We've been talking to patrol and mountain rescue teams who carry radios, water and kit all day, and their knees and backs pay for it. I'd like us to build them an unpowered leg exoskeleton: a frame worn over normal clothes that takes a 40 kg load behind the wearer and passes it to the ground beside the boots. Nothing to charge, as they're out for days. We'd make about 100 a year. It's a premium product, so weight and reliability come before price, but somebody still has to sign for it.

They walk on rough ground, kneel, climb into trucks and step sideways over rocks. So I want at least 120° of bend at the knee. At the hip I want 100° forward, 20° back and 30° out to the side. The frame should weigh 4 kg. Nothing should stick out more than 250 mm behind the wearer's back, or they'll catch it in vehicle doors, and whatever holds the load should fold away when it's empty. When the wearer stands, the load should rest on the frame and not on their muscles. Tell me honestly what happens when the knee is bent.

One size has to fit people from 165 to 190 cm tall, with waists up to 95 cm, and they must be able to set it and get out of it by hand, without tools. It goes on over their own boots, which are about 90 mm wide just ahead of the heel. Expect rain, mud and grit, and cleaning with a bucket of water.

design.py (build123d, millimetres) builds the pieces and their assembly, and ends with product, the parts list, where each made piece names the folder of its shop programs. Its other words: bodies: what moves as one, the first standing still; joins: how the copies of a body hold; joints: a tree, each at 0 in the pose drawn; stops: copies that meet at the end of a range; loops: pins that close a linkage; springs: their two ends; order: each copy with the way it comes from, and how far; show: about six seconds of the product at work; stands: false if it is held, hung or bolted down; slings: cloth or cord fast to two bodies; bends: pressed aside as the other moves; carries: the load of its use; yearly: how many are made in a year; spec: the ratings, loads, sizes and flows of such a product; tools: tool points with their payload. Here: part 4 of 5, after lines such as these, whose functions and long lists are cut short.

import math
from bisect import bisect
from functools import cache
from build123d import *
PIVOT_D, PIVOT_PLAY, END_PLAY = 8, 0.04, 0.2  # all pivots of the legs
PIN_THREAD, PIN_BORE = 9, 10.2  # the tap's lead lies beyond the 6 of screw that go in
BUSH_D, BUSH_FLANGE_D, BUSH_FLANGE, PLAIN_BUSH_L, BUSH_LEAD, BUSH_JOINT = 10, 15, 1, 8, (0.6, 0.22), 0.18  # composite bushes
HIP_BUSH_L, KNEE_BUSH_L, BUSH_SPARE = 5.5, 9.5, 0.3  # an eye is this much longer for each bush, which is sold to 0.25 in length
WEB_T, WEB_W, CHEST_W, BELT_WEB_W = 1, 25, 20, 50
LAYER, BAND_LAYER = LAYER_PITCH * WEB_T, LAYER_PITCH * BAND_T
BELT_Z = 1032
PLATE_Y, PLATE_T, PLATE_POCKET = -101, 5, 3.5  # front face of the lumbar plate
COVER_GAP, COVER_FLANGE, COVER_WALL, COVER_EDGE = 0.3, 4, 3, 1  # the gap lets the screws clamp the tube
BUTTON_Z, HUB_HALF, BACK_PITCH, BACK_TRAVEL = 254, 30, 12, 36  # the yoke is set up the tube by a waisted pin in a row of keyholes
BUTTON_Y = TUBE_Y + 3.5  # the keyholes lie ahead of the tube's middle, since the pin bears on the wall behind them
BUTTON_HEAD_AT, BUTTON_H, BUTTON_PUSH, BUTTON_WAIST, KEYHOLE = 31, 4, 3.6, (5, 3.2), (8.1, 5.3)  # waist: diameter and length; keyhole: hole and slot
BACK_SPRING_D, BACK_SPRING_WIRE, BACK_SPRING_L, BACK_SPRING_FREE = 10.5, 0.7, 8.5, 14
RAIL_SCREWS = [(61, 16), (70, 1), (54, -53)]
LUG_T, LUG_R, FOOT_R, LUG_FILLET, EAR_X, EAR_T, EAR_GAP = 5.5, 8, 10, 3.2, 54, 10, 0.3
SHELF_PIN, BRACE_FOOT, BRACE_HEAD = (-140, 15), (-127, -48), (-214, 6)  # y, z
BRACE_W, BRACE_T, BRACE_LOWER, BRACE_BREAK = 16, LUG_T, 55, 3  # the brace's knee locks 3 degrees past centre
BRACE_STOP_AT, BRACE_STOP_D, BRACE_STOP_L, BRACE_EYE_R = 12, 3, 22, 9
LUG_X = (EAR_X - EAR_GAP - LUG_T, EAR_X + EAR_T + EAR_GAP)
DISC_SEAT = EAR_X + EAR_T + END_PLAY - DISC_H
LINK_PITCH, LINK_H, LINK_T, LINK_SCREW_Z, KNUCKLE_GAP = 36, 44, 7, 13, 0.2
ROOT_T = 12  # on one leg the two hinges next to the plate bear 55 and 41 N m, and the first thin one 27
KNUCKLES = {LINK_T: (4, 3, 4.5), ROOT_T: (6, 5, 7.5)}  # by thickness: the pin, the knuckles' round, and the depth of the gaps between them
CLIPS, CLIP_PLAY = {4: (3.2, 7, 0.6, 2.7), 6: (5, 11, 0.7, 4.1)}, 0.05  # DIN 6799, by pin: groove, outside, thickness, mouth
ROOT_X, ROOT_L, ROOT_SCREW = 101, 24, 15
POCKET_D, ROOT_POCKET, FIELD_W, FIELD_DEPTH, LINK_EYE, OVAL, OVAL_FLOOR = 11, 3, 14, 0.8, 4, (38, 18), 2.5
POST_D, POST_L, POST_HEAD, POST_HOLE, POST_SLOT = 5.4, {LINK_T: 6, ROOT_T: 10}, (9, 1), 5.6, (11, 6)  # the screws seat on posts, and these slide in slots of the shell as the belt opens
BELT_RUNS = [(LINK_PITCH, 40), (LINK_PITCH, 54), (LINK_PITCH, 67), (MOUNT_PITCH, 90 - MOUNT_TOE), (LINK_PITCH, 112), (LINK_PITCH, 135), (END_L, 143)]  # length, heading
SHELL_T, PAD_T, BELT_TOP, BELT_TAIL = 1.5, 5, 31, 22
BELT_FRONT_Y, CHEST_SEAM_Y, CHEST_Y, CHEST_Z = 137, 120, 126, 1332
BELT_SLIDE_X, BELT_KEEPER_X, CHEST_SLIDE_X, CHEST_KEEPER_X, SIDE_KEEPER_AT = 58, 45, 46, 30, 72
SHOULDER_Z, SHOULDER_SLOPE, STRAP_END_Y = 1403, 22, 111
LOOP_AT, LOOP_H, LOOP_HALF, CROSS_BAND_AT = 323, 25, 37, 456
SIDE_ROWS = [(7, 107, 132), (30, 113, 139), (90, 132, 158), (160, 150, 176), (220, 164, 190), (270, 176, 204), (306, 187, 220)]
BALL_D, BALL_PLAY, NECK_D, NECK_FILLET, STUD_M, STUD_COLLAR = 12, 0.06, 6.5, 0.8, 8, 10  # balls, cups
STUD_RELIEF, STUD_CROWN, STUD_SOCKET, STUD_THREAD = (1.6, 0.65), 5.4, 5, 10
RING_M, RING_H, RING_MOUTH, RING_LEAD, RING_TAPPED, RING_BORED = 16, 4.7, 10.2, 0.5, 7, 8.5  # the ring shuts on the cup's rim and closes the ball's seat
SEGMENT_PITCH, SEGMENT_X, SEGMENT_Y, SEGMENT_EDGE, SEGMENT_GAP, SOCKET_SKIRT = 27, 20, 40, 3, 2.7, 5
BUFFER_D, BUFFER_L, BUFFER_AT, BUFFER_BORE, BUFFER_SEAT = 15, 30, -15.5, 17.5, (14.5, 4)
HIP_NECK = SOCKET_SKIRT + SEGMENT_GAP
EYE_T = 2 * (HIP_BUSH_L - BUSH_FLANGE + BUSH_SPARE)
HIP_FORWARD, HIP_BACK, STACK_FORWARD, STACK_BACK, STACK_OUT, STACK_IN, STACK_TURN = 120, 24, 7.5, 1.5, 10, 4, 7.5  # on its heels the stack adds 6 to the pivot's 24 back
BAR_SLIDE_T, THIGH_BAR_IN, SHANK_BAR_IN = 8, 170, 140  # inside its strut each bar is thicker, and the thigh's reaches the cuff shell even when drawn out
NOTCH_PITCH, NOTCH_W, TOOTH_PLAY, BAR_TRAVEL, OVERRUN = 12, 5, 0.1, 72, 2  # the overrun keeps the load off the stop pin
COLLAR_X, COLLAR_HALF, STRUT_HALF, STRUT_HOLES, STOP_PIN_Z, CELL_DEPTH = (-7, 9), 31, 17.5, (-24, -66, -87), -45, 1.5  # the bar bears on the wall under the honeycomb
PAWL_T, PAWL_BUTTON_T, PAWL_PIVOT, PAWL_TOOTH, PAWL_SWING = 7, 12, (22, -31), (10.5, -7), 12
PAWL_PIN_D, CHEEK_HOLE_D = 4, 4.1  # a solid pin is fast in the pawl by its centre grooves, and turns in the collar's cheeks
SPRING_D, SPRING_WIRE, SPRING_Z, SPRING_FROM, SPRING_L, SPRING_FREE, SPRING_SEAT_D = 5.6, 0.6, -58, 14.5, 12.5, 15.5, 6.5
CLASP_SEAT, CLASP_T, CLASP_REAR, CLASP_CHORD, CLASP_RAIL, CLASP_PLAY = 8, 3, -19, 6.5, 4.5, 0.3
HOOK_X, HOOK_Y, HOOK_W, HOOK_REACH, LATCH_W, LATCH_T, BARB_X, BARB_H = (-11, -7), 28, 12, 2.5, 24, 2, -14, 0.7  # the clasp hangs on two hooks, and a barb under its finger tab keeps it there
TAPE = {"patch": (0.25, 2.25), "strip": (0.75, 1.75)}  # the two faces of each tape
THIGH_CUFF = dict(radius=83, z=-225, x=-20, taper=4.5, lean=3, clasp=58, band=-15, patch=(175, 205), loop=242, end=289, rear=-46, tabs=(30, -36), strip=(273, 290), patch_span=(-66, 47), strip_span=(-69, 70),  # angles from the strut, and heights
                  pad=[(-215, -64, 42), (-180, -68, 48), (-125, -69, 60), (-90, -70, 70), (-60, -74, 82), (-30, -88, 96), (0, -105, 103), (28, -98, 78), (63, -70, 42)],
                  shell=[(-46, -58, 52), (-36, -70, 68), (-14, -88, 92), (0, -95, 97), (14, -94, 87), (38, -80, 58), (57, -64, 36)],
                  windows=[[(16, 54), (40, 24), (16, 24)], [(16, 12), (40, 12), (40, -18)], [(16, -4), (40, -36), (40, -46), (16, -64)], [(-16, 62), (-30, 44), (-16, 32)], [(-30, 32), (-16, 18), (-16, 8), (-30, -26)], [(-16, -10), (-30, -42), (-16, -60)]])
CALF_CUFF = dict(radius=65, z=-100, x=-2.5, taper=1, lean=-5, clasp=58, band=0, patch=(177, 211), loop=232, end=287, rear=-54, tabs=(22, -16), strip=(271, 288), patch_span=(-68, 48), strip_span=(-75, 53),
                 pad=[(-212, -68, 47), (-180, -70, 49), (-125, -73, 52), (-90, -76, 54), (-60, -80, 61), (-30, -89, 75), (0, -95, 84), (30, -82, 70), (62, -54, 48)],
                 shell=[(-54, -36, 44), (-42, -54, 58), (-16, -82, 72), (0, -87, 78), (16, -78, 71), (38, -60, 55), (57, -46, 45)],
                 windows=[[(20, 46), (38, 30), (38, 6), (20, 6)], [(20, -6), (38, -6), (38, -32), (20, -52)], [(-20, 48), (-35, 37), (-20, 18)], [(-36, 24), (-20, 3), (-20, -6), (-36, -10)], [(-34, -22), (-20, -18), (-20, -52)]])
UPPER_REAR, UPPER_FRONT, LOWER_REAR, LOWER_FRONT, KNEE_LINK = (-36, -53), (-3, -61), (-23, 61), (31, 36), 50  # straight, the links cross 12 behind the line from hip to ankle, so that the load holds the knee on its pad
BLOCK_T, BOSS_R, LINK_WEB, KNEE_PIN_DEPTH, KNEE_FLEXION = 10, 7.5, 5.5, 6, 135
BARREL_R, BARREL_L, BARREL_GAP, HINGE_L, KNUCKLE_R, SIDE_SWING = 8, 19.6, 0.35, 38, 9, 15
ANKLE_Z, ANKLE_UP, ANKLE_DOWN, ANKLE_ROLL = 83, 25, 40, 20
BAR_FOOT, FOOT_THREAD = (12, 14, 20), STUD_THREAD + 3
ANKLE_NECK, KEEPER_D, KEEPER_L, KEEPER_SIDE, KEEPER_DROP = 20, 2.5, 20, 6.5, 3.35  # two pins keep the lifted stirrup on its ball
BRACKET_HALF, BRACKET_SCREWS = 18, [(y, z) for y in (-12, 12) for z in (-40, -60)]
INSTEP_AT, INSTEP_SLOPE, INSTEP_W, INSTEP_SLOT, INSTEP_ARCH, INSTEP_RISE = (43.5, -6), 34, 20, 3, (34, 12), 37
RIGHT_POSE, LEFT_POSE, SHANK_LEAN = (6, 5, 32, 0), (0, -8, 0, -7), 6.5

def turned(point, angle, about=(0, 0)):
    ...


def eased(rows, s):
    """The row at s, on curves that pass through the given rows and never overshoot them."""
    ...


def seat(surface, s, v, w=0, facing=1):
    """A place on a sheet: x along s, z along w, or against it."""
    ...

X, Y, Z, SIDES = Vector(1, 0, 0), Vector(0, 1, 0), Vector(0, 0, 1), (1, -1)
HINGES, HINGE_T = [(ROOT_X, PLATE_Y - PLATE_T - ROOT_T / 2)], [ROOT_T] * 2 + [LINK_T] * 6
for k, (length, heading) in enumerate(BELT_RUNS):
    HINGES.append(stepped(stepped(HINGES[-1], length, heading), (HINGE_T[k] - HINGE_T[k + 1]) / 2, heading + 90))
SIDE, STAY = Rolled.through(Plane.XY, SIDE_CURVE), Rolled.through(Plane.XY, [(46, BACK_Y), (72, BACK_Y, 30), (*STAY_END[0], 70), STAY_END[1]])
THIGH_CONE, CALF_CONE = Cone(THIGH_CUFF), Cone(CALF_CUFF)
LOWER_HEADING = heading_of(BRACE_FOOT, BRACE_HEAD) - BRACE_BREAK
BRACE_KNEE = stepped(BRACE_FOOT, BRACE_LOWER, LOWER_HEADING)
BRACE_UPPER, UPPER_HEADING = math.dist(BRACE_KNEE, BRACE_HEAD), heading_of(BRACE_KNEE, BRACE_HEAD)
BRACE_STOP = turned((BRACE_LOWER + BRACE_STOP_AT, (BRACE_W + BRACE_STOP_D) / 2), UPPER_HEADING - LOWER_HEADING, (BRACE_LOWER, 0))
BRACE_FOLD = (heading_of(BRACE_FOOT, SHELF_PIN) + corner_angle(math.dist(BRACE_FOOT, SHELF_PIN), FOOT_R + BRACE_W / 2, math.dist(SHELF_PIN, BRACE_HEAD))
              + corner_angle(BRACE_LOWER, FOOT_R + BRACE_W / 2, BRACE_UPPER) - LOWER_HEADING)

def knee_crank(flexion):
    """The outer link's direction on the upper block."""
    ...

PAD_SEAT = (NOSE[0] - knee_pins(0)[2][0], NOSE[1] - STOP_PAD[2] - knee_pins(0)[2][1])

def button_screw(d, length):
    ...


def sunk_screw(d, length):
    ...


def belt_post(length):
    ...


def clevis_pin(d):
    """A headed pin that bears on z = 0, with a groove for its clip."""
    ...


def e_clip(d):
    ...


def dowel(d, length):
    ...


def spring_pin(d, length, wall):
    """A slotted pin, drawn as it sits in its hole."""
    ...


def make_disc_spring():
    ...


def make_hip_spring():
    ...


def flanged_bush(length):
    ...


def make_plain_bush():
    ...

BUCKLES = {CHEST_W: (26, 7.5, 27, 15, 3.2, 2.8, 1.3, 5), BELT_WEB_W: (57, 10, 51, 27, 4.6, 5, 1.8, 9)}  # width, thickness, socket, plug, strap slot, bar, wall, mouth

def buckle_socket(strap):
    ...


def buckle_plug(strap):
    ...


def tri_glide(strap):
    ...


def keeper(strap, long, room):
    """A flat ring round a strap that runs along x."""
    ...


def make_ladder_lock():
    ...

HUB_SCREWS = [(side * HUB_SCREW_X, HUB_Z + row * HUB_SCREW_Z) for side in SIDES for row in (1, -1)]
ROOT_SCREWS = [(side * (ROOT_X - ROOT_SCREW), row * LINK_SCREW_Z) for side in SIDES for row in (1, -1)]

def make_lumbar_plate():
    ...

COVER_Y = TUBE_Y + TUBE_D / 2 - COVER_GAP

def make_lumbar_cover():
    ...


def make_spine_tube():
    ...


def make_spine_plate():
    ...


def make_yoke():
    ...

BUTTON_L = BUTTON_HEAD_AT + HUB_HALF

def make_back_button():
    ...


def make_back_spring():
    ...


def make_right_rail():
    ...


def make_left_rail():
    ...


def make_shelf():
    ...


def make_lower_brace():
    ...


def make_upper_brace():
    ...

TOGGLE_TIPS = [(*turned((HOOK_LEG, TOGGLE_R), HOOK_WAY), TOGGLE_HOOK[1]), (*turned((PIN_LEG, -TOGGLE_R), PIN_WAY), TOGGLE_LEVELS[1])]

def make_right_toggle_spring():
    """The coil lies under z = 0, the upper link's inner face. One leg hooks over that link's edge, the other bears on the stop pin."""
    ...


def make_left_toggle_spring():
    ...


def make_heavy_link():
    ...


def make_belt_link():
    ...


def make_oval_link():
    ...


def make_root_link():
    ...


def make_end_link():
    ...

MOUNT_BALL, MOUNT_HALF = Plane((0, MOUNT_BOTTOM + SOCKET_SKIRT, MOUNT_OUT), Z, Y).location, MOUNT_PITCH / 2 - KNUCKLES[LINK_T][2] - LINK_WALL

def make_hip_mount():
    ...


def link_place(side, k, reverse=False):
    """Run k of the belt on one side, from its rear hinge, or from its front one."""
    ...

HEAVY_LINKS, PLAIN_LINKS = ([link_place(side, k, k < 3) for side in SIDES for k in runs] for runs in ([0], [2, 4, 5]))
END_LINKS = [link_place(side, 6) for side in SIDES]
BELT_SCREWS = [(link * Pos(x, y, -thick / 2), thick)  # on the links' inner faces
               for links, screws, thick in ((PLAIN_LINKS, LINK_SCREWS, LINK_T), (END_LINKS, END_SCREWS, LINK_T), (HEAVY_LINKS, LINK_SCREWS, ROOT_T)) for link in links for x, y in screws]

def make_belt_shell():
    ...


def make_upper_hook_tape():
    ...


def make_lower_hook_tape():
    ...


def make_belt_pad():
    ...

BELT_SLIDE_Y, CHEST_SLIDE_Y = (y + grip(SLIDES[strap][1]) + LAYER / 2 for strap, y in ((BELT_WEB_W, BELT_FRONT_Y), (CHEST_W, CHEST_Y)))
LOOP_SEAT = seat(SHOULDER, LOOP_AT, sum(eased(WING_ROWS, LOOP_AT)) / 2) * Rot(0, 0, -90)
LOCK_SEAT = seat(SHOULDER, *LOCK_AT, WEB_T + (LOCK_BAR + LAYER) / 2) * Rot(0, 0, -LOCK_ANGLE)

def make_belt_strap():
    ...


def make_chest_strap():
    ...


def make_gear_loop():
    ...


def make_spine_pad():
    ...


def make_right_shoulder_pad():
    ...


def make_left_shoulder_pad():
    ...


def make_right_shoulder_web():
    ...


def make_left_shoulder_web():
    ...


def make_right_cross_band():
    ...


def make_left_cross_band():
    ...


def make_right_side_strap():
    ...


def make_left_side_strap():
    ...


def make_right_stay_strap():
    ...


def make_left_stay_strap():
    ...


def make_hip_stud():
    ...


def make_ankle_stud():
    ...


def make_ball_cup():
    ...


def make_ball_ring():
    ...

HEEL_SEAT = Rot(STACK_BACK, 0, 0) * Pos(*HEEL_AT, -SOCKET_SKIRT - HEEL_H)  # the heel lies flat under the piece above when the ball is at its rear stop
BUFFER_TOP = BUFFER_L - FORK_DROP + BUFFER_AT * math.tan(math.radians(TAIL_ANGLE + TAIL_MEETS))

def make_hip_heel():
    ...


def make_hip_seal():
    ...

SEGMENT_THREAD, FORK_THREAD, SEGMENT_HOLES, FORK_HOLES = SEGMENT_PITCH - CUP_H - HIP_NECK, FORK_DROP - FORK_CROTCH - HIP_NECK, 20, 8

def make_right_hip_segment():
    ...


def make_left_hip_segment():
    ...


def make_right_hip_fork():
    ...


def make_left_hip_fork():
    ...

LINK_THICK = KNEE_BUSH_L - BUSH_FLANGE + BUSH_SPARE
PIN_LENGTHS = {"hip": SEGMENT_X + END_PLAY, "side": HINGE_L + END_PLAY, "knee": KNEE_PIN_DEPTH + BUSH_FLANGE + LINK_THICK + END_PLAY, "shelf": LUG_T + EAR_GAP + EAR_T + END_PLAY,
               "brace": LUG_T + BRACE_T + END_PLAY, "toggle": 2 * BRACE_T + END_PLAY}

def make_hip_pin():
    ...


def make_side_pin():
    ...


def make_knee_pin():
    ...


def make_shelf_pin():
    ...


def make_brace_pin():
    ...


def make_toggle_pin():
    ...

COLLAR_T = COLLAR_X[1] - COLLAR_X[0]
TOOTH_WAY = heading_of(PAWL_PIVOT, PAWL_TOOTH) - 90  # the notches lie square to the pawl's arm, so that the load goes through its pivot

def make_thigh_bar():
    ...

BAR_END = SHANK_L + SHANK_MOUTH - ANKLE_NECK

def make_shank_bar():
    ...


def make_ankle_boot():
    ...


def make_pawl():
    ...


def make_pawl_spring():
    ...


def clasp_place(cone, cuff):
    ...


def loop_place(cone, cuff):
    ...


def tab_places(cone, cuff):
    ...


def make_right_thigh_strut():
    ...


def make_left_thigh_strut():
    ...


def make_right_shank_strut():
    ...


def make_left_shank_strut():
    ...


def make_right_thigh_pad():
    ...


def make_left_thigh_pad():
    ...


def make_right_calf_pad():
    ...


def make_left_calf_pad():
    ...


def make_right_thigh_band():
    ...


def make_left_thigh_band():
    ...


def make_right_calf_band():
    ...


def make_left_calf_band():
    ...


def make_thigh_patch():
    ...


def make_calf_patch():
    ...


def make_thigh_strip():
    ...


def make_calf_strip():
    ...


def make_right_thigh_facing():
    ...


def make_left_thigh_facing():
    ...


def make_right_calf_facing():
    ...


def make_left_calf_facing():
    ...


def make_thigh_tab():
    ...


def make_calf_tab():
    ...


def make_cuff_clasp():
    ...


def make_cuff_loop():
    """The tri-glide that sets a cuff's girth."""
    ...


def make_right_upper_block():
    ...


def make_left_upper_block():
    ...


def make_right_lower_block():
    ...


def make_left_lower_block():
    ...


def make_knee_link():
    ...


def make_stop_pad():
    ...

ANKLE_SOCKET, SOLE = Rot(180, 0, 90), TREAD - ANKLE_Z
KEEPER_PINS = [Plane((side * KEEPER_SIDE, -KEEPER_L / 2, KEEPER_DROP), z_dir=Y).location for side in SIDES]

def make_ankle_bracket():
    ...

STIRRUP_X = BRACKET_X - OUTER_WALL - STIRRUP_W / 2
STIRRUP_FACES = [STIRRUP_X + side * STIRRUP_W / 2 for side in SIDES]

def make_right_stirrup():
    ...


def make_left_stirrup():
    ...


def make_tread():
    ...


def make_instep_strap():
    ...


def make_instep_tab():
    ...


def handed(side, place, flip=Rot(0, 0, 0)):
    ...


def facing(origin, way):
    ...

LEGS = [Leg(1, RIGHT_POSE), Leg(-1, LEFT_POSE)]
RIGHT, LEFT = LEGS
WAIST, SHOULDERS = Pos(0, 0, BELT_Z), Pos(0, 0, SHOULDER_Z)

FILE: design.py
LOWER_BRACES, UPPER_BRACES = ([WAIST * Pos(side * x - BRACE_T / 2, *eye) * Rot(heading, 0, 0) * Plane.YZ.location for side in SIDES]
                              for x, eye, heading in ((LUG_X[1] + 1.5 * BRACE_T, BRACE_FOOT, LOWER_HEADING), (LUG_X[1] + BRACE_T / 2, BRACE_KNEE, UPPER_HEADING)))
SHELF_PINS, BRACE_PINS, TOGGLE_PINS = ([WAIST * facing((side * x, *eye), -side * X) for side in SIDES for x, eye in pins]
                                       for pins in ([(LUG_X[0], SHELF_PIN), (EAR_X, BRACE_HEAD)], [(LUG_X[1], BRACE_FOOT)], [(LUG_X[1], BRACE_KNEE)]))
TOGGLES = [UPPER_BRACES[0], UPPER_BRACES[1] * Pos(0, 0, BRACE_T)]
BUTTON = WAIST * facing((BUTTON_HEAD_AT, BUTTON_Y, BUTTON_Z), X)
ROOT_LINKS = [Plane((side * ROOT_X, HINGES[0][1], BELT_Z), -side * X, -Y).location for side in SIDES]
ROOT_PINS, HINGE_PINS = ([handed(side, WAIST * Pos(*HINGES[k], LINK_H / 2) * Rot(0, 0, heading + 90)) for side in SIDES for k, (_, heading) in enumerate(BELT_RUNS) if HINGE_T[k] == thick] for thick in (ROOT_T, LINK_T))
LONG_POSTS, BELT_POSTS = ([place * Pos(0, 0, -SHELL_T) for place, t in BELT_SCREWS if t == thick] for thick in (ROOT_T, LINK_T))
LOOPS, LADDER_LOCKS = ([handed(side, SHOULDERS * place) for side in SIDES] for place in (LOOP_SEAT, LOCK_SEAT))
INSTEPS = [leg.foot * Pos(leg.side * STIRRUP_X, *INSTEP_AT) * Rot(INSTEP_SLOPE, 0, 0) * Rot(0, 180 * leg.index, 0) for leg in LEGS]
STIRRUP_SCREWS = [leg.foot * leg.outward * facing((STIRRUP_FACES[0], y, z), -X) for leg in LEGS for y, z in BRACKET_SCREWS]


def front_strap(side, z):
    return Pos(0, 0, z) * Rot(0, 0 if side > 0 else 180, 0)


def on_front(x, y, z):
    return Plane((x, y, z), X, Y).location


def buckle_place(strap, y, z):
    high, socket, plug = BUCKLES[strap][1:4]
    return on_front((socket - plug) / 2, y - high / 2, z)


def pin_end(place, kind):
    return place * facing((0, 0, -PIN_LENGTHS[kind]), -Z)


def clip_place(pin, thick):
    return pin * Pos(0, 0, -LINK_H - END_PLAY - CLIPS[KNUCKLES[thick][0]][2])


def strap_seat(surface, rows, s, w, facing=1):
    """A place on the middle line of a sloping strap, with x along it."""
    a, b = (sum(eased(rows, s + d)) / 2 for d in (-1, 1))
    return seat(surface, s, (a + b) / 2, w, facing) * Rot(0, 0, -facing * math.degrees(math.atan2(b - a, 2)))


SIDE_KEEPERS = [handed(side, WAIST * strap_seat(SIDE, SIDE_ROWS, SIDE_KEEPER_AT, -(WEB_T + LAYER) / 2, -1)) for side in SIDES]

if __name__ == "__main__":
    m4x6, m5x6, m5x14 = button_screw(4, 6), button_screw(5, 6), button_screw(5, 14)
    sunk4x8, sunk4, sunk5, post, long_post = sunk_screw(4, 8), sunk_screw(4, 10), sunk_screw(5, 10), belt_post(POST_L[LINK_T]), belt_post(POST_L[ROOT_T])
    hinge_pin, root_pin, hinge_clip, root_clip = (make(KNUCKLES[thick][0]) for make in (clevis_pin, e_clip) for thick in (LINK_T, ROOT_T))
    shelf_pin, brace_pin, toggle_pin, disc, brace_stop = make_shelf_pin(), make_brace_pin(), make_toggle_pin(), make_disc_spring(), spring_pin(BRACE_STOP_D, BRACE_STOP_L, 0.6)
    keeper_pin, pawl_pin, stop_pin = dowel(KEEPER_D, KEEPER_L), dowel(PAWL_PIN_D, COLLAR_T), spring_pin(PAWL_PIN_D, COLLAR_T, 0.5)
    hip_bush, knee_bush, plain_bush, ladder_lock = flanged_bush(HIP_BUSH_L), flanged_bush(KNEE_BUSH_L), make_plain_bush(), make_ladder_lock()
    chest_slide, belt_slide, small_socket, small_plug = tri_glide(CHEST_W), tri_glide(BELT_WEB_W), buckle_socket(CHEST_W), buckle_plug(CHEST_W)
    chest_keeper, belt_keeper, side_keeper = keeper(CHEST_W, 5, 3.5), keeper(BELT_WEB_W, 6, 5.5), keeper(WEB_W + 1, 8, 2.6)
    lower_brace, upper_brace, root_link, link, oval_link, end_link, mount = make_lower_brace(), make_upper_brace(), make_root_link(), make_belt_link(), make_oval_link(), make_end_link(), make_hip_mount()
    heavy_link, belt_web, chest_web, loop_web, instep_strap, instep_tab = make_heavy_link(), make_belt_strap(), make_chest_strap(), make_gear_loop(), make_instep_strap(), make_instep_tab()
    hip_stud, ankle_stud, cup, ring, hip_spring, hip_seal = make_hip_stud(), make_ankle_stud(), make_ball_cup(), make_ball_ring(), make_hip_spring(), make_hip_seal()
    right_segment, left_segment, hip_heel, tread = make_right_hip_segment(), make_left_hip_segment(), make_hip_heel(), make_tread()
    hip_pin, side_pin, knee_pin, knee_link, stop_pad = make_hip_pin(), make_side_pin(), make_knee_pin(), make_knee_link(), make_stop_pad()
    thigh_bar, shank_bar, boot, pawl, spring, bracket = make_thigh_bar(), make_shank_bar(), make_ankle_boot(), make_pawl(), make_pawl_spring(), make_ankle_bracket()
    thigh_patch, calf_patch, thigh_strip, calf_strip = make_thigh_patch(), make_calf_patch(), make_thigh_strip(), make_calf_strip()
    thigh_tab, calf_tab, clasp, loop = make_thigh_tab(), make_calf_tab(), make_cuff_clasp(), make_cuff_loop()
    assembly = Compound(children=[
        WAIST * make_lumbar_plate(),  # Lumbar plate-1
        WAIST * make_lumbar_cover(),  # Lumbar cover-1
        *[WAIST * facing((x, COVER_Y - COVER_FLANGE, z), -Y) * m5x14 for x, z in HUB_SCREWS],  # Cover screw
        WAIST * make_spine_tube(),  # Spine tube-1
        WAIST * make_spine_plate(),  # Spine plate-1
        WAIST * make_yoke(),  # Yoke-1
        BUTTON * make_back_button(),  # Back button-1
        BUTTON * Pos(0, 0, -BACK_SPRING_L) * make_back_spring(),  # Back spring-1
        BUTTON * facing((0, 0, -BUTTON_L), -Z) * m5x6,  # Yoke screw-1
        WAIST * make_right_rail(),  # Right rail-1
        WAIST * make_left_rail(),  # Left rail-1
        *[WAIST * facing((side * x, PLATE_Y, z), Y) * sunk4 for side in SIDES for x, z in RAIL_SCREWS],  # Rail screw
        WAIST * make_shelf(),  # Shelf-1
        *[place * shelf_pin for place in SHELF_PINS],  # Shelf pin
        *[pin_end(place, "shelf") * m5x6 for place in SHELF_PINS],  # Shelf screw
        *[WAIST * facing((side * DISC_SEAT, *SHELF_PIN), side * X) * disc for side in SIDES],  # Shelf spring
        *[place * lower_brace for place in LOWER_BRACES],  # Lower brace
        *[place * upper_brace for place in UPPER_BRACES],  # Upper brace
        *[place * Pos(*BRACE_STOP, BRACE_T if side > 0 else BRACE_STOP_L) * Rot(0, 0, 270) * brace_stop for side, place in zip(SIDES, LOWER_BRACES)],  # Brace stop
        *[place * brace_pin for place in BRACE_PINS],  # Brace pin
        *[place * toggle_pin for place in TOGGLE_PINS],  # Toggle pin
        *[pin_end(place, kind) * m5x6 for pins in zip(BRACE_PINS, TOGGLE_PINS) for place, kind in zip(pins, ("brace", "toggle"))],  # Brace screw
        TOGGLES[0] * make_right_toggle_spring(),  # Right toggle spring-1
        TOGGLES[1] * make_left_toggle_spring(),  # Left toggle spring-1
        *[place * root_link for place in ROOT_LINKS],  # Root link
        *[WAIST * facing((x, HINGES[0][1] - ROOT_T / 2 + ROOT_POCKET, z), -Y) * m5x14 for x, z in ROOT_SCREWS],  # Root screw
        *[place * heavy_link for place in HEAVY_LINKS],  # Heavy link
        *[place * link for place in PLAIN_LINKS],  # Belt link
        *[link_place(side, 1, True) * oval_link for side in SIDES],  # Oval link
        *[place * end_link for place in END_LINKS],  # End link
        *[leg.mount * mount for leg in LEGS],  # Hip mount
        *[place * root_pin for place in ROOT_PINS],  # Root pin
        *[clip_place(place, ROOT_T) * root_clip for place in ROOT_PINS],  # Root clip
        *[place * hinge_pin for place in HINGE_PINS],  # Hinge pin
        *[clip_place(place, LINK_T) * hinge_clip for place in HINGE_PINS],  # Hinge clip
        WAIST * make_belt_shell(),  # Belt shell-1
        WAIST * make_upper_hook_tape(),  # Upper hook tape-1
        WAIST * make_lower_hook_tape(),  # Lower hook tape-1
        *[place * Pos(0, 0, POST_L[thick] - SHELL_T) * m4x6 for place, thick in BELT_SCREWS],  # Belt screw
        *[place * post for place in BELT_POSTS],  # Belt post
        *[place * long_post for place in LONG_POSTS],  # Long post
        WAIST * make_belt_pad(),  # Belt pad-1
        *[front_strap(side, BELT_Z) * belt_web for side in SIDES],  # Belt strap
        buckle_place(BELT_WEB_W, BELT_FRONT_Y, BELT_Z) * buckle_socket(BELT_WEB_W),  # Belt buckle socket-1
        buckle_place(BELT_WEB_W, BELT_FRONT_Y, BELT_Z) * buckle_plug(BELT_WEB_W),  # Belt buckle plug-1
        *[on_front(side * BELT_SLIDE_X, BELT_SLIDE_Y, BELT_Z) * belt_slide for side in SIDES],  # Belt slide
        *[on_front(side * BELT_KEEPER_X, BELT_FRONT_Y, BELT_Z) * belt_keeper for side in SIDES],  # Belt keeper
        WAIST * make_spine_pad(),  # Spine pad-1
        SHOULDERS * make_right_shoulder_pad(),  # Right shoulder pad-1
        SHOULDERS * make_left_shoulder_pad(),  # Left shoulder pad-1
        SHOULDERS * make_right_shoulder_web(),  # Right shoulder web-1
        SHOULDERS * make_left_shoulder_web(),  # Left shoulder web-1
        SHOULDERS * make_right_cross_band(),  # Right cross band-1
        SHOULDERS * make_left_cross_band(),  # Left cross band-1
        WAIST * make_right_side_strap(),  # Right side strap-1
        WAIST * make_left_side_strap(),  # Left side strap-1
        WAIST * make_right_stay_strap(),  # Right stay strap-1
        WAIST * make_left_stay_strap(),  # Left stay strap-1
        *[place * side_keeper for place in SIDE_KEEPERS],  # Side keeper
        *[place * ladder_lock for place in LADDER_LOCKS],  # Ladder lock
        *[place * loop_web for place in LOOPS],  # Gear loop
        *[place * Pos(0, 0, LOOP_H) * chest_slide for place in LOOPS],  # Loop slide
        *[front_strap(side, CHEST_Z) * chest_web for side in SIDES],  # Chest strap
        buckle_place(CHEST_W, CHEST_Y, CHEST_Z) * small_socket,  # Chest buckle socket-1
        buckle_place(CHEST_W, CHEST_Y, CHEST_Z) * small_plug,  # Chest buckle plug-1
        *[on_front(side * CHEST_SLIDE_X, CHEST_SLIDE_Y, CHEST_Z) * chest_slide for side in SIDES],  # Chest slide
        *[on_front(side * CHEST_KEEPER_X, CHEST_Y, CHEST_Z) * chest_keeper for side in SIDES],  # Chest keeper
        *[place * cup for leg in LEGS for place in (*leg.sockets, leg.foot * ANKLE_SOCKET)],  # Ball cup
        *[place * ring for leg in LEGS for place in leg.sockets],  # Ball ring
        *[place * hip_stud for leg in LEGS for place in leg.stack],  # Hip stud
        *[place * Pos(0, 0, -HIP_NECK) * hip_seal for leg in LEGS for place in leg.stack],  # Hip seal
        *[place * handed(leg.side, HEEL_SEAT) * hip_heel for leg in LEGS for place in leg.stack],  # Hip heel
        *[leg.stack[3] * Pos(0, BUFFER_AT, BUFFER_TOP) * hip_spring for leg in LEGS],  # Hip spring
        *[place * right_segment for place in RIGHT.stack[:3]],  # Right hip segment
        *[place * left_segment for place in LEFT.stack[:3]],  # Left hip segment

        RIGHT.stack[3] * make_right_hip_fork(),  # Right hip fork-1
        LEFT.stack[3] * make_left_hip_fork(),  # Left hip fork-1
        *[leg.hip_pin * hip_pin for leg in LEGS],  # Hip pin
        *[pin_end(leg.hip_pin, "hip") * m5x6 for leg in LEGS],  # Hip screw
        *[leg.thigh * facing((way * EYE_T / 2, 0, 0), way * X) * hip_bush for leg in LEGS for way in SIDES],  # Hip bush
        *[leg.collars[0] * thigh_bar for leg in LEGS],  # Thigh bar
        RIGHT.thigh * make_right_thigh_strut(),  # Right thigh strut-1
        LEFT.thigh * make_left_thigh_strut(),  # Left thigh strut-1
        RIGHT.shank * make_right_shank_strut(),  # Right shank strut-1
        LEFT.shank * make_left_shank_strut(),  # Left shank strut-1
        *[place * pawl for leg in LEGS for place in leg.pawls],  # Pawl
        *[place * facing((0, SPRING_FROM, SPRING_Z), Y) * spring for leg in LEGS for place in leg.pawls],  # Pawl spring
        *[place * facing((leg.side * COLLAR_X[0], y * PAWL_PIVOT[0], PAWL_PIVOT[1]), leg.side * X) * pawl_pin for leg in LEGS for place in leg.collars for y in SIDES],  # Pawl pin
        *[place * facing((leg.side * COLLAR_X[1], 0, STOP_PIN_Z), leg.side * X) * stop_pin for leg in LEGS for place in leg.collars],  # Stop pin
        RIGHT.thigh * make_right_thigh_pad(),  # Right thigh pad-1
        LEFT.thigh * make_left_thigh_pad(),  # Left thigh pad-1
        RIGHT.shank * make_right_calf_pad(),  # Right calf pad-1
        LEFT.shank * make_left_calf_pad(),  # Left calf pad-1
        RIGHT.thigh * make_right_thigh_band(),  # Right thigh band-1
        LEFT.thigh * make_left_thigh_band(),  # Left thigh band-1
        RIGHT.shank * make_right_calf_band(),  # Right calf band-1
        LEFT.shank * make_left_calf_band(),  # Left calf band-1
        *[leg.keeper(0, "patch") * thigh_patch for leg in LEGS],  # Thigh patch
        *[leg.keeper(1, "patch") * calf_patch for leg in LEGS],  # Calf patch
        *[leg.keeper(0, "strip") * thigh_strip for leg in LEGS],  # Thigh strip
        *[leg.keeper(1, "strip") * calf_strip for leg in LEGS],  # Calf strip
        *[leg.on_cuff(k, clasp_place(cone, cuff)) * clasp for leg in LEGS for k, (_, cone, cuff) in enumerate(leg.cuffs)],  # Cuff clasp
        *[leg.on_cuff(k, loop_place(cone, cuff)) * loop for leg in LEGS for k, (_, cone, cuff) in enumerate(leg.cuffs)],  # Cuff loop
        *[leg.on_cuff(0, place) * thigh_tab for leg in LEGS for place in tab_places(THIGH_CONE, THIGH_CUFF)],  # Thigh tab
        *[leg.on_cuff(1, place) * calf_tab for leg in LEGS for place in tab_places(CALF_CONE, CALF_CUFF)],  # Calf tab
        RIGHT.thigh * make_right_thigh_facing(),  # Right thigh facing-1
        LEFT.thigh * make_left_thigh_facing(),  # Left thigh facing-1
        RIGHT.shank * make_right_calf_facing(),  # Right calf facing-1
        LEFT.shank * make_left_calf_facing(),  # Left calf facing-1
        RIGHT.upper * make_right_upper_block(),  # Right upper block-1
        LEFT.upper * make_left_upper_block(),  # Left upper block-1
        RIGHT.lower * make_right_lower_block(),  # Right lower block-1
        LEFT.lower * make_left_lower_block(),  # Left lower block-1
        *[place * facing((0, way * BARREL_L / 2, 0), -way * Y) * plain_bush for leg in LEGS for place in (leg.upper, leg.lower) for way in SIDES],  # Side bush
        *[place * side_pin for leg in LEGS for place in leg.side_pins],  # Side pin
        *[pin_end(place, "side") * m5x6 for leg in LEGS for place in leg.side_pins],  # Side screw
        *[place * knee_link for leg in LEGS for place in leg.links],  # Knee link
        *[place * Rot(180, 0, 0) * knee_bush for leg in LEGS for place in leg.link_eyes],  # Knee bush
        *[place * Pos(0, 0, LINK_THICK + END_PLAY) * knee_pin for leg in LEGS for place in leg.link_eyes],  # Knee pin
        *[place * Pos(0, 0, -BUSH_FLANGE - BLOCK_T) * Rot(180, 0, 0) * sunk5 for leg in LEGS for place in leg.link_eyes],  # Knee screw
        *[leg.lower * Pos(0, *PAD_SEAT) * stop_pad for leg in LEGS],  # Stop pad
        *[leg.collars[1] * shank_bar for leg in LEGS],  # Shank bar
        *[leg.collars[1] * Pos(0, 0, BAR_END) * boot for leg in LEGS],  # Ankle boot
        *[leg.ankle * Rot(180, 0, 0) * ankle_stud for leg in LEGS],  # Ankle stud
        *[leg.foot * leg.outward * bracket for leg in LEGS],  # Ankle bracket
        *[leg.foot * place * keeper_pin for leg in LEGS for place in KEEPER_PINS],  # Keeper pin
        RIGHT.foot * make_right_stirrup(),  # Right stirrup-1
        LEFT.foot * make_left_stirrup(),  # Left stirrup-1
        *[leg.foot * leg.outward * tread for leg in LEGS],  # Tread
        *[place * sunk4x8 for place in STIRRUP_SCREWS],  # Stirrup screw
        *[place * instep_strap for place in INSTEPS],  # Instep strap
        *[place * Rot(0, 180, 0) * instep_tab for place in INSTEPS],  # Instep tab
        *[place * buckle_place(INSTEP_W, INSTEP_RISE, 0) * small_socket for place in INSTEPS],  # Instep buckle socket
        *[place * buckle_place(INSTEP_W, INSTEP_RISE, 0) * small_plug for place in INSTEPS],  # Instep buckle plug
    ])


# ---- What moves, what holds, and the order of assembly
def named(piece, *numbers):
    return [f"{piece}-{n}" for n in numbers or (1,)]


def every(piece, count):
    return named(piece, *range(1, count + 1))


def way(place, direction):
    return [round(v, 5) for v in (place * Pos(direction)).position - place.position]


def spot(place, *point):
    return [round(v, 4) for v in (place * Pos(*point or (0, 0, 0))).position]


def put(copies, direction, travel, place=Pos()):
    return {"put": [copies] if isinstance(copies, str) else copies, "from": way(place, direction), "travel": travel}


def laid(how, *copies):
    return [{"put": [copy], "in_place": how} for copy in copies]


def group(name, first, *steps):
    return {"group": name, "steps": [{"put": [first]}, *steps]}


def threaded(strap, *rings):
    return [{"put": [ring], "along": strap} for ring in rings]


def hinge(name, on, moves, place, axis, **more):
    return {"name": name, "type": "hinge", "on": on, "moves": moves, "at": spot(place), "axis": way(place, axis), **more}


# Every screw, ball stud and ball ring goes in with medium threadlocker
# The belt's hinges swing while it is put on; buckled, it is a stiff ring and counts as part of the frame
# The "load" that holds the legs' joints is the wearer, whose limbs move them
# A strap that is "sewn" to a yoke, stirrup, lock or buckle goes round its bar and is sewn to itself; keepers are tacked to the lower layer, and tri-glides and locks are only threaded
# Pads that are "glued" hold by hook and loop and carry no load; the hook tape is sewn to the belt shell and self-adhesive elsewhere
bodies, joins, joints, stops, loops, springs, slings, bends, order = {"frame": []}, [], [], [], [], [], [], [], [{"put": ["Lumbar plate-1"]}]

order += [put(["Right rail-1", "Left rail-1"], -Y, 20), put(every("Rail screw", 6), Y, 20), put(every("Root link", 2), -Y, 20), put(every("Root screw", 4), -Y, 20)]
for leg in LEGS:
    i, side = leg.index, leg.side
    chain = [f"Root link-{i + 1}", f"Heavy link-{i + 1}", f"Oval link-{i + 1}", f"Belt link-{3 * i + 1}", f"Hip mount-{i + 1}", f"Belt link-{3 * i + 2}", f"Belt link-{3 * i + 3}", f"End link-{i + 1}"]
    for k, (before, after) in enumerate(zip(chain, chain[1:])):
        kind, places, n = ("Root", ROOT_PINS, 2 * i + k) if HINGE_T[k] == ROOT_T else ("Hinge", HINGE_PINS, 5 * i + k - 2)
        pin, clip, along = f"{kind} pin-{n + 1}", f"{kind} clip-{n + 1}", turned((1, 0), BELT_RUNS[k][1])
        joins.append([clip, pin, "snap"])
        order += [put(after, Vector(side * along[0], along[1], 0), 18), put(pin, Z, 50), put(clip, -X, 12, places[n])]
order += [group("sewn shell", "Belt shell-1", put("Upper hook tape-1", Z, 20), put("Lower hook tape-1", -Z, 70),
                *[put(f"{leg.name.capitalize()} stay strap-1", Vector(-leg.side, 1, 0).normalized(), 20) for leg in LEGS]), put("@sewn shell", Z, 130),  # the shell is sewn while it is bare
          *[put(f"{kind} post-{k}", -Z, 14, place) for kind, places in (("Belt", BELT_POSTS), ("Long", LONG_POSTS)) for k, place in enumerate(places, 1)],
          *[put(f"Belt screw-{k}", Z, 12, place) for k, (place, _) in enumerate(BELT_SCREWS, 1)],
          put("Spine tube-1", -Y, 20), put("Lumbar cover-1", -Y, 30), put(every("Cover screw", 4), -Y, 25), put("Spine plate-1", Z, 320), put("Yoke-1", Z, 100),
          put("Back spring-1", X, 20), put("Back button-1", X, 70), put("Yoke screw-1", -X, 12), put("Shelf-1", -Y, 30)]

BACK_END = BACK_TRAVEL + (KEYHOLE[0] - BUTTON_WAIST[0]) / 2
bodies |= {"yoke": ["Yoke-1", "Back spring-1"], "back button": ["Back button-1", "Yoke screw-1"]}
joints += [{"name": "back length", "type": "slide", "on": "frame", "moves": "yoke", "at": spot(WAIST, 0, BUTTON_Y, BUTTON_Z), "axis": [0, 0, 1], "range": [0, BACK_END], "after": {"back button": BUTTON_PUSH},
            "holds_by": ["Back button-1", "Spine tube-1"]},
           {"name": "back button", "type": "slide", "on": "yoke", "moves": "back button", "at": spot(BUTTON), "axis": [-1, 0, 0], "range": [0, BUTTON_PUSH]}]
stops += [{"joint": "back length", "at": 0, "between": ["Yoke-1", "Spine plate-1"]}, {"joint": "back length", "at": BACK_END, "between": ["Back button-1", "Spine tube-1"]},
          {"joint": "back button", "at": 0, "between": ["Yoke screw-1", "Yoke-1"]}, {"joint": "back button", "at": BUTTON_PUSH, "between": ["Back button-1", "Yoke-1"]}]
springs.append({"copy": "Back spring-1", "from": ["yoke", spot(BUTTON, 0, 0, -BACK_SPRING_L)], "to": ["back button", spot(BUTTON)]})

bodies["shelf"] = ["Shelf-1", *named("Shelf pin", 2, 4), *named("Shelf screw", 2, 4)]
joints.append(hinge("shelf", "frame", "shelf", SHELF_PINS[0], Z, holds_by=["Shelf spring-1", "Shelf-1"]))
for i, leg in enumerate(LEGS):
    lower, upper, stop, both, out = f"{leg.name} lower brace", f"{leg.name} upper brace", f"Brace stop-{i + 1}", (2 * i + 1, 2 * i + 2), leg.side * X
    toggle, pivots = f"{leg.name.capitalize()} toggle spring-1", [f"Brace pin-{i + 1}", f"Toggle pin-{i + 1}"]
    bodies |= {lower: [f"Lower brace-{i + 1}", stop], upper: [f"Upper brace-{i + 1}", pivots[1], toggle, f"Brace screw-{both[1]}"]}
    joins.append([stop, f"Lower brace-{i + 1}", "press"])
    joints += [hinge(f"{leg.name} brace", "frame", lower, LOWER_BRACES[i], Z, **({} if i else {"range": [0, BRACE_FOLD]})),
               hinge(f"{leg.name} brace knee", lower, upper, UPPER_BRACES[i], Z)]
    loops.append({"between": [upper, "shelf"], "at": spot(UPPER_BRACES[i], BRACE_UPPER, 0, 0), "axis": [1, 0, 0]})
    springs.append({"copy": toggle, **{end: [body, spot(TOGGLES[i], x, y, leg.side * z)] for end, body, (x, y, z) in zip(("from", "to"), (upper, lower), TOGGLE_TIPS)}})
    order += [put(f"Upper brace-{i + 1}", out, 15), *[{"put": [f"Shelf pin-{n}"], "path": [list(-18 * out), [0, 0, up]]} for n, up in zip(both, (40, -40))], put(f"Shelf spring-{i + 1}", out, 6), put(named("Shelf screw", *both), out, 12),
              group(lower, f"Lower brace-{i + 1}", put(stop, -out, 12)), put("@" + lower, out, 25), put(toggle, -out, 20), put(pivots[0], -out, 14), put(pivots[1], -out, 26), put(named("Brace screw", *both), out, 12)]
stops += [{"joint": "right brace", "at": at, "between": ["Upper brace-1", other]} for at, other in ((0, "Brace stop-1"), (BRACE_FOLD, "Right rail-1"))]

for leg in LEGS:
    i, side, name, hand = leg.index, leg.side, leg.name, leg.name.capitalize()

    def own(piece, count=1):
        return named(piece, *range(i * count + 1, (i + 1) * count + 1))

    cups, rings, studs, seals, heels, segments = own("Ball cup", 5), own("Ball ring", 4), own("Hip stud", 4), own("Hip seal", 4), own("Hip heel", 4), [*every(f"{hand} hip segment", 3), f"{hand} hip fork-1"]
    housings = own("Hip mount") + segments[:3] + own("Ankle bracket")
    joins += [[*pair, "press"] for pair in (*zip(cups, housings), *zip(heels, segments), (*own("Hip spring"), segments[3]))]
    bends += [*[list(pair) for pair in zip(seals, rings)], own("Hip spring") + own("Thigh bar")]
    above = "frame"
    for k in range(4):
        body, ball, link_at, socket = f"{name} hip segment {k + 1}" if k < 3 else f"{name} hip fork", f"{name} hip ball {k + 1}", leg.stack[k], leg.sockets[k]
        bodies[body] = [segments[k], studs[k], seals[k], heels[k], *([cups[k + 1], rings[k + 1]] if k < 3 else own("Hip spring") + own("Hip pin") + own("Hip screw"))]
        sideways = [-STACK_OUT, STACK_IN] if side > 0 else [-STACK_IN, STACK_OUT]
        joints.append({"name": ball, "type": "ball", "on": above, "moves": body, "at": spot(link_at), "axis": way(link_at, Z), "holds_by": "load",
                       "range": {"tilt": sideways, "lean": [leg.bend - STACK_FORWARD, leg.bend + STACK_BACK], "turn": [-STACK_TURN, STACK_TURN]}})  # turning and spreading end with the wearer's hip
        stops.append({"joint": ball + ".lean", "at": leg.bend + STACK_BACK, "between": [heels[k], housings[k]]})
        straighten = {"turn": {"at": spot(socket), "axis": [1, 0, 0], "angle": leg.bend}} if leg.bend else {}
        order += [put(cups[k], -Z, 25, socket), group(ball, studs[k], put(rings[k], -Z, 22, link_at) | straighten), put("@" + ball, -Z, 20, socket),
                  put(seals[k], -Z, 15, link_at), group(body, segments[k], put(heels[k], Z, 10, link_at * HEEL_SEAT), *[put(own("Hip spring"), -Z, 45, link_at)] * (k == 3)), put("@" + body, -Z, 20, link_at)]
        above = body

    bars, struts = own("Thigh bar") + own("Shank bar"), [f"{hand} thigh strut-1", f"{hand} shank strut-1"]
    blocks, side_bushes = [f"{hand} upper block-1", f"{hand} lower block-1"], own("Side bush", 4)
    links, knee_bushes, knee_pivots, knee_screws = own("Knee link", 2), own("Knee bush", 4), own("Knee pin", 4), own("Knee screw", 4)
    stirrup, keepers, insteps, halves = f"{hand} stirrup-1", own("Keeper pin", 2), own("Instep strap") + own("Instep tab"), own("Instep buckle plug") + own("Instep buckle socket")
    bodies[f"{name} thigh bar"] = [bars[0], *own("Hip bush", 2)]
    bodies[f"{name} shank bar"] = [bars[1], *own("Ankle boot"), *own("Ankle stud")]
    bodies[f"{name} foot"] = [housings[4], cups[4], *keepers, stirrup, *own("Tread"), *own("Stirrup screw", 4), *insteps, *halves]
    joins += [*[[bush, bars[0], "press"] for bush in own("Hip bush", 2)], *[[pin, housings[4], "press"] for pin in keepers], [*own("Ankle boot"), bars[1], "glue"], [*own("Stop pad"), blocks[1], "glue"],
              [*own("Tread"), stirrup, "glue"], *[[strap, stirrup, "sew"] for strap in insteps], [insteps[1], halves[1], "sew"]]
    joints.append(hinge(f"{name} hip", above, f"{name} thigh bar", leg.thigh, X, range=[-HIP_BACK - leg.hip, HIP_FORWARD - leg.hip], holds_by="load"))
    stops += [{"joint": f"{name} hip", "at": at, "between": [bars[0], segments[3]]} for at in joints[-1]["range"]]
    adjusters = []
    for k, (limb, cuff_name) in enumerate((("thigh", "thigh"), ("shank", "calf"))):
        body, collar, two = f"{name} {limb}", leg.collars[k], slice(2 * k, 2 * k + 2)
        pawls, pins, coils, stop_pin = own("Pawl", 4)[two], own("Pawl pin", 4)[two], own("Pawl spring", 4)[two], own("Stop pin", 2)[k]
        pad, band, cloth, patch, tape = *[f"{hand} {cuff_name} {kind}-1" for kind in ("pad", "band", "facing")], *[own(f"{cuff_name.capitalize()} {kind}")[0] for kind in ("patch", "strip")]
        clasp_copy, loop_copy, tabs = own("Cuff clasp", 2)[k], own("Cuff loop", 2)[k], own(f"{cuff_name.capitalize()} tab", 2)
        bodies[body] = [struts[k], *coils, stop_pin, pad, band, cloth, patch, tape, clasp_copy, loop_copy, *tabs, own("Side pin", 2)[k], own("Side screw", 2)[k]]
        joins += [[stop_pin, struts[k], "press"], *[[pin, pawl_copy, "press"] for pin, pawl_copy in zip(pins, pawls)], [pad, struts[k], "glue"], [clasp_copy, struts[k], "snap"],
                  [patch, pad, "sew"], *[[copy, cloth, "sew"] for copy in (band, tape, pad, *tabs)]]
        fitting = [put(stop_pin, -side * X, 20, collar)]
        for pawl_copy, pin, coil, place, end in zip(pawls, pins, coils, leg.pawls[two], ("front", "rear")[::1 - 2 * k]):
            bodies[f"{body} {end} pawl"] = [pawl_copy, pin]
            adjusters.append(hinge(f"{body} {end} button", body, f"{body} {end} pawl", place * Pos(0, *PAWL_PIVOT), -X, range=[0, PAWL_SWING]))
            stops.append({"joint": f"{body} {end} button", "at": PAWL_SWING, "between": [pawl_copy, struts[k]]})
            springs.append({"copy": coil, "from": [body, spot(place, 0, SPRING_FROM, SPRING_Z)], "to": [f"{body} {end} pawl", spot(place, 0, SPRING_FROM + SPRING_L, SPRING_Z)]})
            fitting += [put(coil, Y, 15, place), {"put": [pawl_copy], "path": [way(place, Vector(0, *turned((2.5, 0), TOOTH_WAY))), way(place, 25 * Y)]}]
        fitting.append(put(pins, -side * X, 20, collar))
        slide = {"name": f"{body} length", "type": "slide", "on": f"{body} bar" if k == 0 else body, "moves": body if k == 0 else f"{body} bar", "at": spot(collar), "axis": way(leg.cuffs[k][0], -Z), "range": [-OVERRUN, BAR_TRAVEL],
                 "after": {f"{body} {end} button": PAWL_SWING for end in ("front", "rear")}, "holds_by": [pawls[0], bars[k]]}
        stops += [{"joint": slide["name"], "at": at, "between": [stop_pin, bars[k]]} for at in slide["range"]]
        _, cone, cuff = leg.cuffs[k]
        clasp_at, on_pad = leg.on_cuff(k, clasp_place(cone, cuff)), {kind: leg.on_cuff(k, seat(cone, sum(cuff[kind]) / 2, 0)) for kind in TAPE}
        cuffed = group(f"{body} cuff", struts[k], *laid("threaded", *tabs), put(pad, -side * X, 15, leg.cuffs[k][0]), put(cloth, Z, 10, on_pad["strip"]),  # each cuff is sewn while its strut is loose
                       {"put": [clasp_copy], "path": [way(clasp_at, -(HOOK_REACH + CLASP_PLAY) * X), way(clasp_at, 20 * Z)]}, *laid("threaded", band), *threaded(band, loop_copy),
                       put(tape, Z, 10, on_pad["strip"]), put(patch, Z, 10, on_pad["patch"]))
        block_at, block_body = (leg.upper, leg.lower)[k], f"{name} knee {('top', 'bottom')[k]}"
        bodies[block_body] = [blocks[k], *side_bushes[two], *knee_pivots[k::2], *knee_screws[k::2], *(own("Stop pad") if k else [])]
        joins += [[bush, blocks[k], "press"] for bush in side_bushes[two]]
        block_group = group(block_body, blocks[k], *[put(bush, d * Y, 12, block_at) for bush, d in zip(side_bushes[two], SIDES)], *([put(own("Stop pad"), Z, 8, block_at)] if k else []))
        side_hinge = [put(own("Side pin", 2)[k], Y, 42, block_at), put(own("Side screw", 2)[k], -Y, 12, block_at)]
        if k == 0:
            joints += [slide, hinge(f"{name} upper side hinge", body, block_body, leg.upper, Y, range=[-SIDE_SWING, SIDE_SWING], holds_by="load")]
            stops += [{"joint": joints[-1]["name"], "at": at, "between": [struts[k], blocks[k]]} for at in joints[-1]["range"]]
            order += [group(f"{body} bar", bars[0], *[put(bush, d * X, 8, leg.thigh) for bush, d in zip(own("Hip bush", 2), SIDES)]), put(f"@{body} bar", -Z, 35, leg.thigh),
                      put(own("Hip pin"), side * X, 26, leg.thigh), put(own("Hip screw"), -side * X, 12, leg.thigh), cuffed, put(f"@{body} cuff", -Z, THIGH_BAR_IN + 5, leg.thigh), *fitting,
                      block_group, put("@" + block_body, -Z, 25, leg.upper), *side_hinge]
            continue
        order += [block_group, put("@" + block_body, -Z, 20, leg.lower)]
        for n, link_name in enumerate(("outer", "inner")):
            eyes, link_body = slice(2 * n, 2 * n + 2), f"{name} {link_name} link"
            bodies[link_body] = [links[n], *knee_bushes[eyes]]
            joins += [[bush, links[n], "press"] for bush in knee_bushes[eyes]]
            order += [group(link_body, links[n], put(knee_bushes[eyes], -Z, 12, leg.links[n])), put("@" + link_body, Z, 12, leg.links[n]), put(knee_pivots[eyes], Z, 20, leg.links[n]), put(knee_screws[eyes], -Z, 14, leg.links[n])]
        joints += [hinge(f"{name} knee", f"{name} knee top", f"{name} outer link", leg.upper * Pos(0, *UPPER_REAR), -X, range=[knee_crank(leg.knee) - knee_crank(f) for f in (0, KNEE_FLEXION)], holds_by="load"),  # the link's angle
                   hinge(f"{name} knee front pin", f"{name} outer link", block_body, leg.lower * Pos(0, *LOWER_FRONT), X),
                   hinge(f"{name} knee cross pin", f"{name} knee top", f"{name} inner link", leg.upper * Pos(0, *UPPER_FRONT), X),
                   hinge(f"{name} lower side hinge", block_body, body, leg.lower, Y, range=[-SIDE_SWING - side * SHANK_LEAN, SIDE_SWING - side * SHANK_LEAN], holds_by="load"), slide]
        stops += [{"joint": f"{name} knee", "at": at, "between": [blocks[0], other]} for at, other in zip(joints[-5]["range"], (*own("Stop pad"), blocks[1]))]
        stops += [{"joint": joints[-2]["name"], "at": at, "between": [struts[k], blocks[k]]} for at in joints[-2]["range"]]
        loops.append({"between": [f"{name} inner link", block_body], "at": spot(leg.lower, 0, *LOWER_REAR), "axis": way(leg.lower, X)})
        order += [cuffed, put(f"@{body} cuff", -Z, 25, leg.shank), *side_hinge,
                  group(f"{body} bar", bars[1], put(own("Ankle boot"), Z, 200, leg.shank), put(own("Ankle stud"), -Z, 14, leg.shank)), put(f"@{body} bar", -Z, SHANK_BAR_IN + 5, leg.shank), *fitting]
    toes_up = leg.pitch - (4 * leg.bend + leg.hip - leg.knee)
    joints += [*adjusters, {"name": f"{name} ankle", "type": "ball", "on": f"{name} shank bar", "moves": f"{name} foot", "at": spot(leg.foot), "axis": way(leg.foot, Z), "holds_by": "load",
                            "range": {"lean": [toes_up - ANKLE_UP, toes_up + ANKLE_DOWN], "tilt": [side * SHANK_LEAN - ANKLE_ROLL, side * SHANK_LEAN + ANKLE_ROLL], "turn": [-20, 20]}}]  # the wearer's ankle ends these before the stud meets its slot
    order += [group(stirrup, stirrup, put(own("Tread"), -Z, 10, leg.foot)),
              group(f"{name} foot", housings[4], put(cups[4], Z, 25, leg.foot), put("@" + stirrup, -side * X, 20, leg.foot), put(own("Stirrup screw", 4), -side * X, 12, leg.foot)),
              put(f"@{name} foot", -Z, 25, leg.foot), put(keepers, Y, 30, leg.foot), put(halves, Y, 15, INSTEPS[i]), *laid("threaded", *insteps)]

    pad, web, strap, stay, cross = (f"{hand} {piece}-1" for piece in ("shoulder pad", "shoulder web", "side strap", "stay strap", "cross band"))
    bodies["yoke"] += [pad, web, cross, *[own(piece)[0] for piece in ("Ladder lock", "Gear loop", "Loop slide", "Chest strap", "Chest slide", "Chest keeper")], f"Chest buckle {('plug', 'socket')[i]}-1"]
    slings.append([strap, "frame", "yoke"])
    joins += [[pad, "Yoke-1", "glue"], *[[web, other, "sew"] for other in ("Yoke-1", pad, cross, *own("Ladder lock"), *own("Chest strap"))], [strap, stay, "sew"], [stay, "Belt shell-1", "sew"], [*own("Belt strap"), "Belt shell-1", "sew"],
              [*own("Gear loop"), pad, "sew"], [*own("Side keeper"), strap, "sew"], *[[*own(f"{where} keeper"), *own(f"{where} strap"), "sew"] for where in ("Belt", "Chest")]]

joins += [*[[f"{edge} hook tape-1", other, how] for edge in ("Upper", "Lower") for other, how in (("Belt shell-1", "sew"), ("Belt pad-1", "glue"))],
          ["Spine pad-1", "Spine plate-1", "glue"], ["Spine tube-1", "Lumbar cover-1", "clamp"]]
for k, (hand, side) in enumerate(zip(("Right", "Left"), SIDES), 1):
    order += [*laid("threaded", f"Gear loop-{k}", f"{hand} shoulder web-1", f"{hand} side strap-1"), *threaded(f"Gear loop-{k}", f"Loop slide-{k}"), *threaded(f"{hand} side strap-1", f"Side keeper-{k}", f"Ladder lock-{k}"),
              put(f"{hand} shoulder pad-1", Vector(-side * math.sin(math.radians(SHOULDER_SLOPE)), 0, -math.cos(math.radians(SHOULDER_SLOPE))), 30), put(f"{hand} cross band-1", Y, 10)]
order += [put("Belt pad-1", -Z, 125), put("Spine pad-1", Y, 15)]
for where in ("Chest", "Belt"):
    rings = [step for k in (1, 2) for step in threaded(f"{where} strap-{k}", f"{where} keeper-{k}", f"{where} slide-{k}")]
    order += [{"group": f"{where} closure", "steps": [{"put": [f"{where} buckle socket-1", f"{where} buckle plug-1"]}, *laid("threaded", *every(f"{where} strap", 2)), *rings]}, put(f"@{where} closure", Y, 40)]


def made(material, finish, *names, **more):
    return {name: {"folder": name.lower().replace(" ", "_"), "material": material, "finish": finish, **more} for name in names}


def pairs(*names):
    return [f"{hand} {name}" for name in names for hand in ("Right", "Left")]


def bought(what, *names, **more):
    return {name: {"bought": what, **more} for name in names}


def thread(male, d, pitch, *ends):
    return {"male": male, "d": d, "pitch": pitch, "from": list(ends[0]), "to": list(ends[1])}


def acetal(what, grams, *names):
    return bought(what, *names, material="pom", finish=BLACK, grams=grams)


ALLOY, DARK, GREY, NYLON, BLACK, CLOTH = "aluminium 7075-T6", "#3a3b3e anodised aluminium", "#626468 anodised aluminium", "#3f4043 plastic", "#1c1c1e plastic", "#222224 rubber"
LINED = dict(material="mild steel strip with sintered bronze and PTFE lining", finish="tin-plated steel")
STAINLESS = dict(material="stainless steel", finish="stainless steel")
SPRUNG = dict(material="stainless spring steel 301", finish="stainless steel", flexible=True)
pieces = {
    **made(ALLOY, DARK, "Lumbar plate", "Lumbar cover", "Back button", "Lower brace", "Upper brace", "Root link", "Heavy link", "Belt link", "Oval link", "End link", "Hip mount", "Pawl", "Ankle bracket", *pairs("rail", "hip segment", "hip fork")),
    **made(ALLOY, GREY, "Thigh bar", "Shank bar", "Knee link", "Cuff loop", *pairs("upper block", "lower block")),
    **made("aluminium 6061-T6", DARK, "Spine tube"),
    **made("PA12", NYLON, "Yoke", "Spine plate", "Shelf", "Ankle boot", "Cuff clasp", *pairs("thigh strut", "shank strut", "stirrup")),
    **made("stainless steel 303", "stainless steel", "Hip pin", "Side pin", "Shelf pin", "Brace pin", "Toggle pin"),
    **made("stainless steel 420", "stainless steel", "Knee pin", "Hip stud", "Ankle stud"),
    **made("acetal (POM)", BLACK, "Ball cup"),
    **made("phosphor bronze", "phosphor bronze", "Ball ring", "Hip heel"),
    **made("stainless steel 304", "stainless steel", "Pawl spring", "Back spring"),
    **made("stainless spring steel 301", "stainless steel", *pairs("toggle spring")),
    **made("PP", "#2a2a2c plastic", "Belt shell"),
    **made("rubber", "black rubber", "Stop pad", "Tread"),  # the stop pad has 90 Shore A
    **made("foam", CLOTH, "Belt pad", "Spine pad", *pairs("shoulder pad", "thigh pad", "calf pad")),  # foam faced with cloth on both sides
    **made("fabric", "#19191b rubber", "Belt strap", "Chest strap", "Gear loop", "Instep strap", "Instep tab", "Thigh tab", "Calf tab", "Thigh patch", "Calf patch", "Thigh strip", "Calf strip",
           "Upper hook tape", "Lower hook tape", *pairs("thigh band", "calf band", "thigh facing", "calf facing", "shoulder web", "cross band", "side strap", "stay strap")),
    **bought("ISO7380 M4x6", "Belt screw", **STAINLESS),
    **bought("ISO7380 M5x6", "Yoke screw", "Hip screw", "Side screw", "Shelf screw", "Brace screw", **STAINLESS),
    **bought("ISO7380 M5x14", "Root screw", "Cover screw", **STAINLESS),
    **bought("ISO10642 M4x8", "Stirrup screw", **STAINLESS),
    **bought("ISO10642 M4x10", "Rail screw", **STAINLESS),
    **bought("ISO10642 M5x10", "Knee screw", **STAINLESS),
    **bought("slotted binding post M4 x 6, head 9, aluminium", "Belt post", material="aluminium", finish=DARK, grams=0.3, threads=[thread(False, 4, 0.7, (0, 0, POST_L[LINK_T]), (0, 0, -POST_HEAD[1]))]),
    **bought("slotted binding post M4 x 10, head 9, aluminium", "Long post", material="aluminium", finish=DARK, grams=0.4, threads=[thread(False, 4, 0.7, (0, 0, POST_L[ROOT_T]), (0, 0, -POST_HEAD[1]))]),
    **bought("clevis pin 4 x 44 with head and ring groove, hardened stainless", "Hinge pin", grams=4.7, **STAINLESS),
    **bought("clevis pin 6 x 44 with head and ring groove, hardened stainless", "Root pin", grams=10.8, **STAINLESS),
    **bought("DIN6799 3.2", "Hinge clip", **SPRUNG),
    **bought("DIN6799 5", "Root clip", **SPRUNG),
    **bought("grooved pin 2.5 x 20, stainless, ISO 8740", "Keeper pin", grams=0.76, **STAINLESS),
    **bought("grooved pin 4 x 16, centre grooves, stainless, ISO 8742", "Pawl pin", grams=1.55, **STAINLESS),
    **bought("disc spring DIN 2093 C, 16 x 8.2 x 0.4, stainless, 154 N", "Shelf spring", grams=0.47, **SPRUNG),
    **bought("slotted spring pin ISO 8752 3 x 22, heavy duty, stainless", "Brace stop", grams=0.73, **SPRUNG),
    **bought("slotted spring pin ISO 13337 4 x 16, light duty, stainless", "Stop pin", grams=0.65, **SPRUNG),
    **bought("polyurethane spring 15 x 30, 95 Shore A", "Hip spring", material="polyurethane rubber", finish="black rubber", grams=6.2),
    **bought("EPDM foam sealing washer 9.5 x 14 x 5", "Hip seal", material="foam", finish="black rubber", grams=0.05),
    **bought("flanged composite bush 8 x 10 x 5.5, flange 15", "Hip bush", grams=1.9, **LINED),
    **bought("flanged composite bush 8 x 10 x 9.5, flange 15", "Knee bush", grams=2.7, **LINED),
    **bought("wrapped composite bush 8 x 10 x 8", "Side bush", grams=1.7, **LINED),
    **acetal("side-release buckle 50 mm, acetal, black", 13, "Belt buckle socket", "Belt buckle plug"),
    **acetal("side-release buckle 20 mm, acetal, black", 2, "Chest buckle socket", "Chest buckle plug", "Instep buckle socket", "Instep buckle plug"),
    **acetal("tri-glide strap slide 50 mm", 3, "Belt slide"),
    **acetal("tri-glide strap slide 20 mm", 1, "Chest slide", "Loop slide"),
    **acetal("strap keeper 50 mm", 2, "Belt keeper"),
    **acetal("strap keeper 25 mm", 1, "Side keeper"),
    **acetal("strap keeper 20 mm", 0.5, "Chest keeper"),
    **acetal("ladder lock 25 mm", 2.3, "Ladder lock"),
}
for piece, length in (*[(f"{kind.capitalize()} pin", length) for kind, length in PIN_LENGTHS.items()], ("Back button", BUTTON_L)):
    pieces[piece]["threads"] = [thread(False, 5, 0.8, (0, 0, -length), (0, 0, PIN_THREAD - length))]

for piece, neck in (("Hip stud", HIP_NECK), ("Ankle stud", ANKLE_NECK)):
    pieces[piece]["threads"] = [thread(True, STUD_M, 1, (0, 0, -neck - STUD_RELIEF[0]), (0, 0, -neck - STUD_THREAD))]
for piece in pairs("hip segment", "hip fork"):
    pieces[piece]["threads"] = [thread(False, STUD_M, 1, (0, 0, -HIP_NECK), (0, 0, -HIP_NECK - SEGMENT_THREAD))]
for piece, socket in (("Hip mount", MOUNT_BALL), *[(piece, Pos(0, 0, -SEGMENT_PITCH)) for piece in pairs("hip segment")]):
    pieces[piece].setdefault("threads", []).append(thread(False, RING_M, 1, spot(socket, 0, 0, -SOCKET_SKIRT), spot(socket, 0, 0, RING_TAPPED - SOCKET_SKIRT)))
pieces["Ball ring"]["threads"] = [thread(True, RING_M, 1, (0, 0, 0), (0, 0, -RING_H))]
pieces["Shank bar"]["threads"] = [thread(False, STUD_M, 1, (0, 0, BAR_END), (0, 0, BAR_END - FOOT_THREAD))]
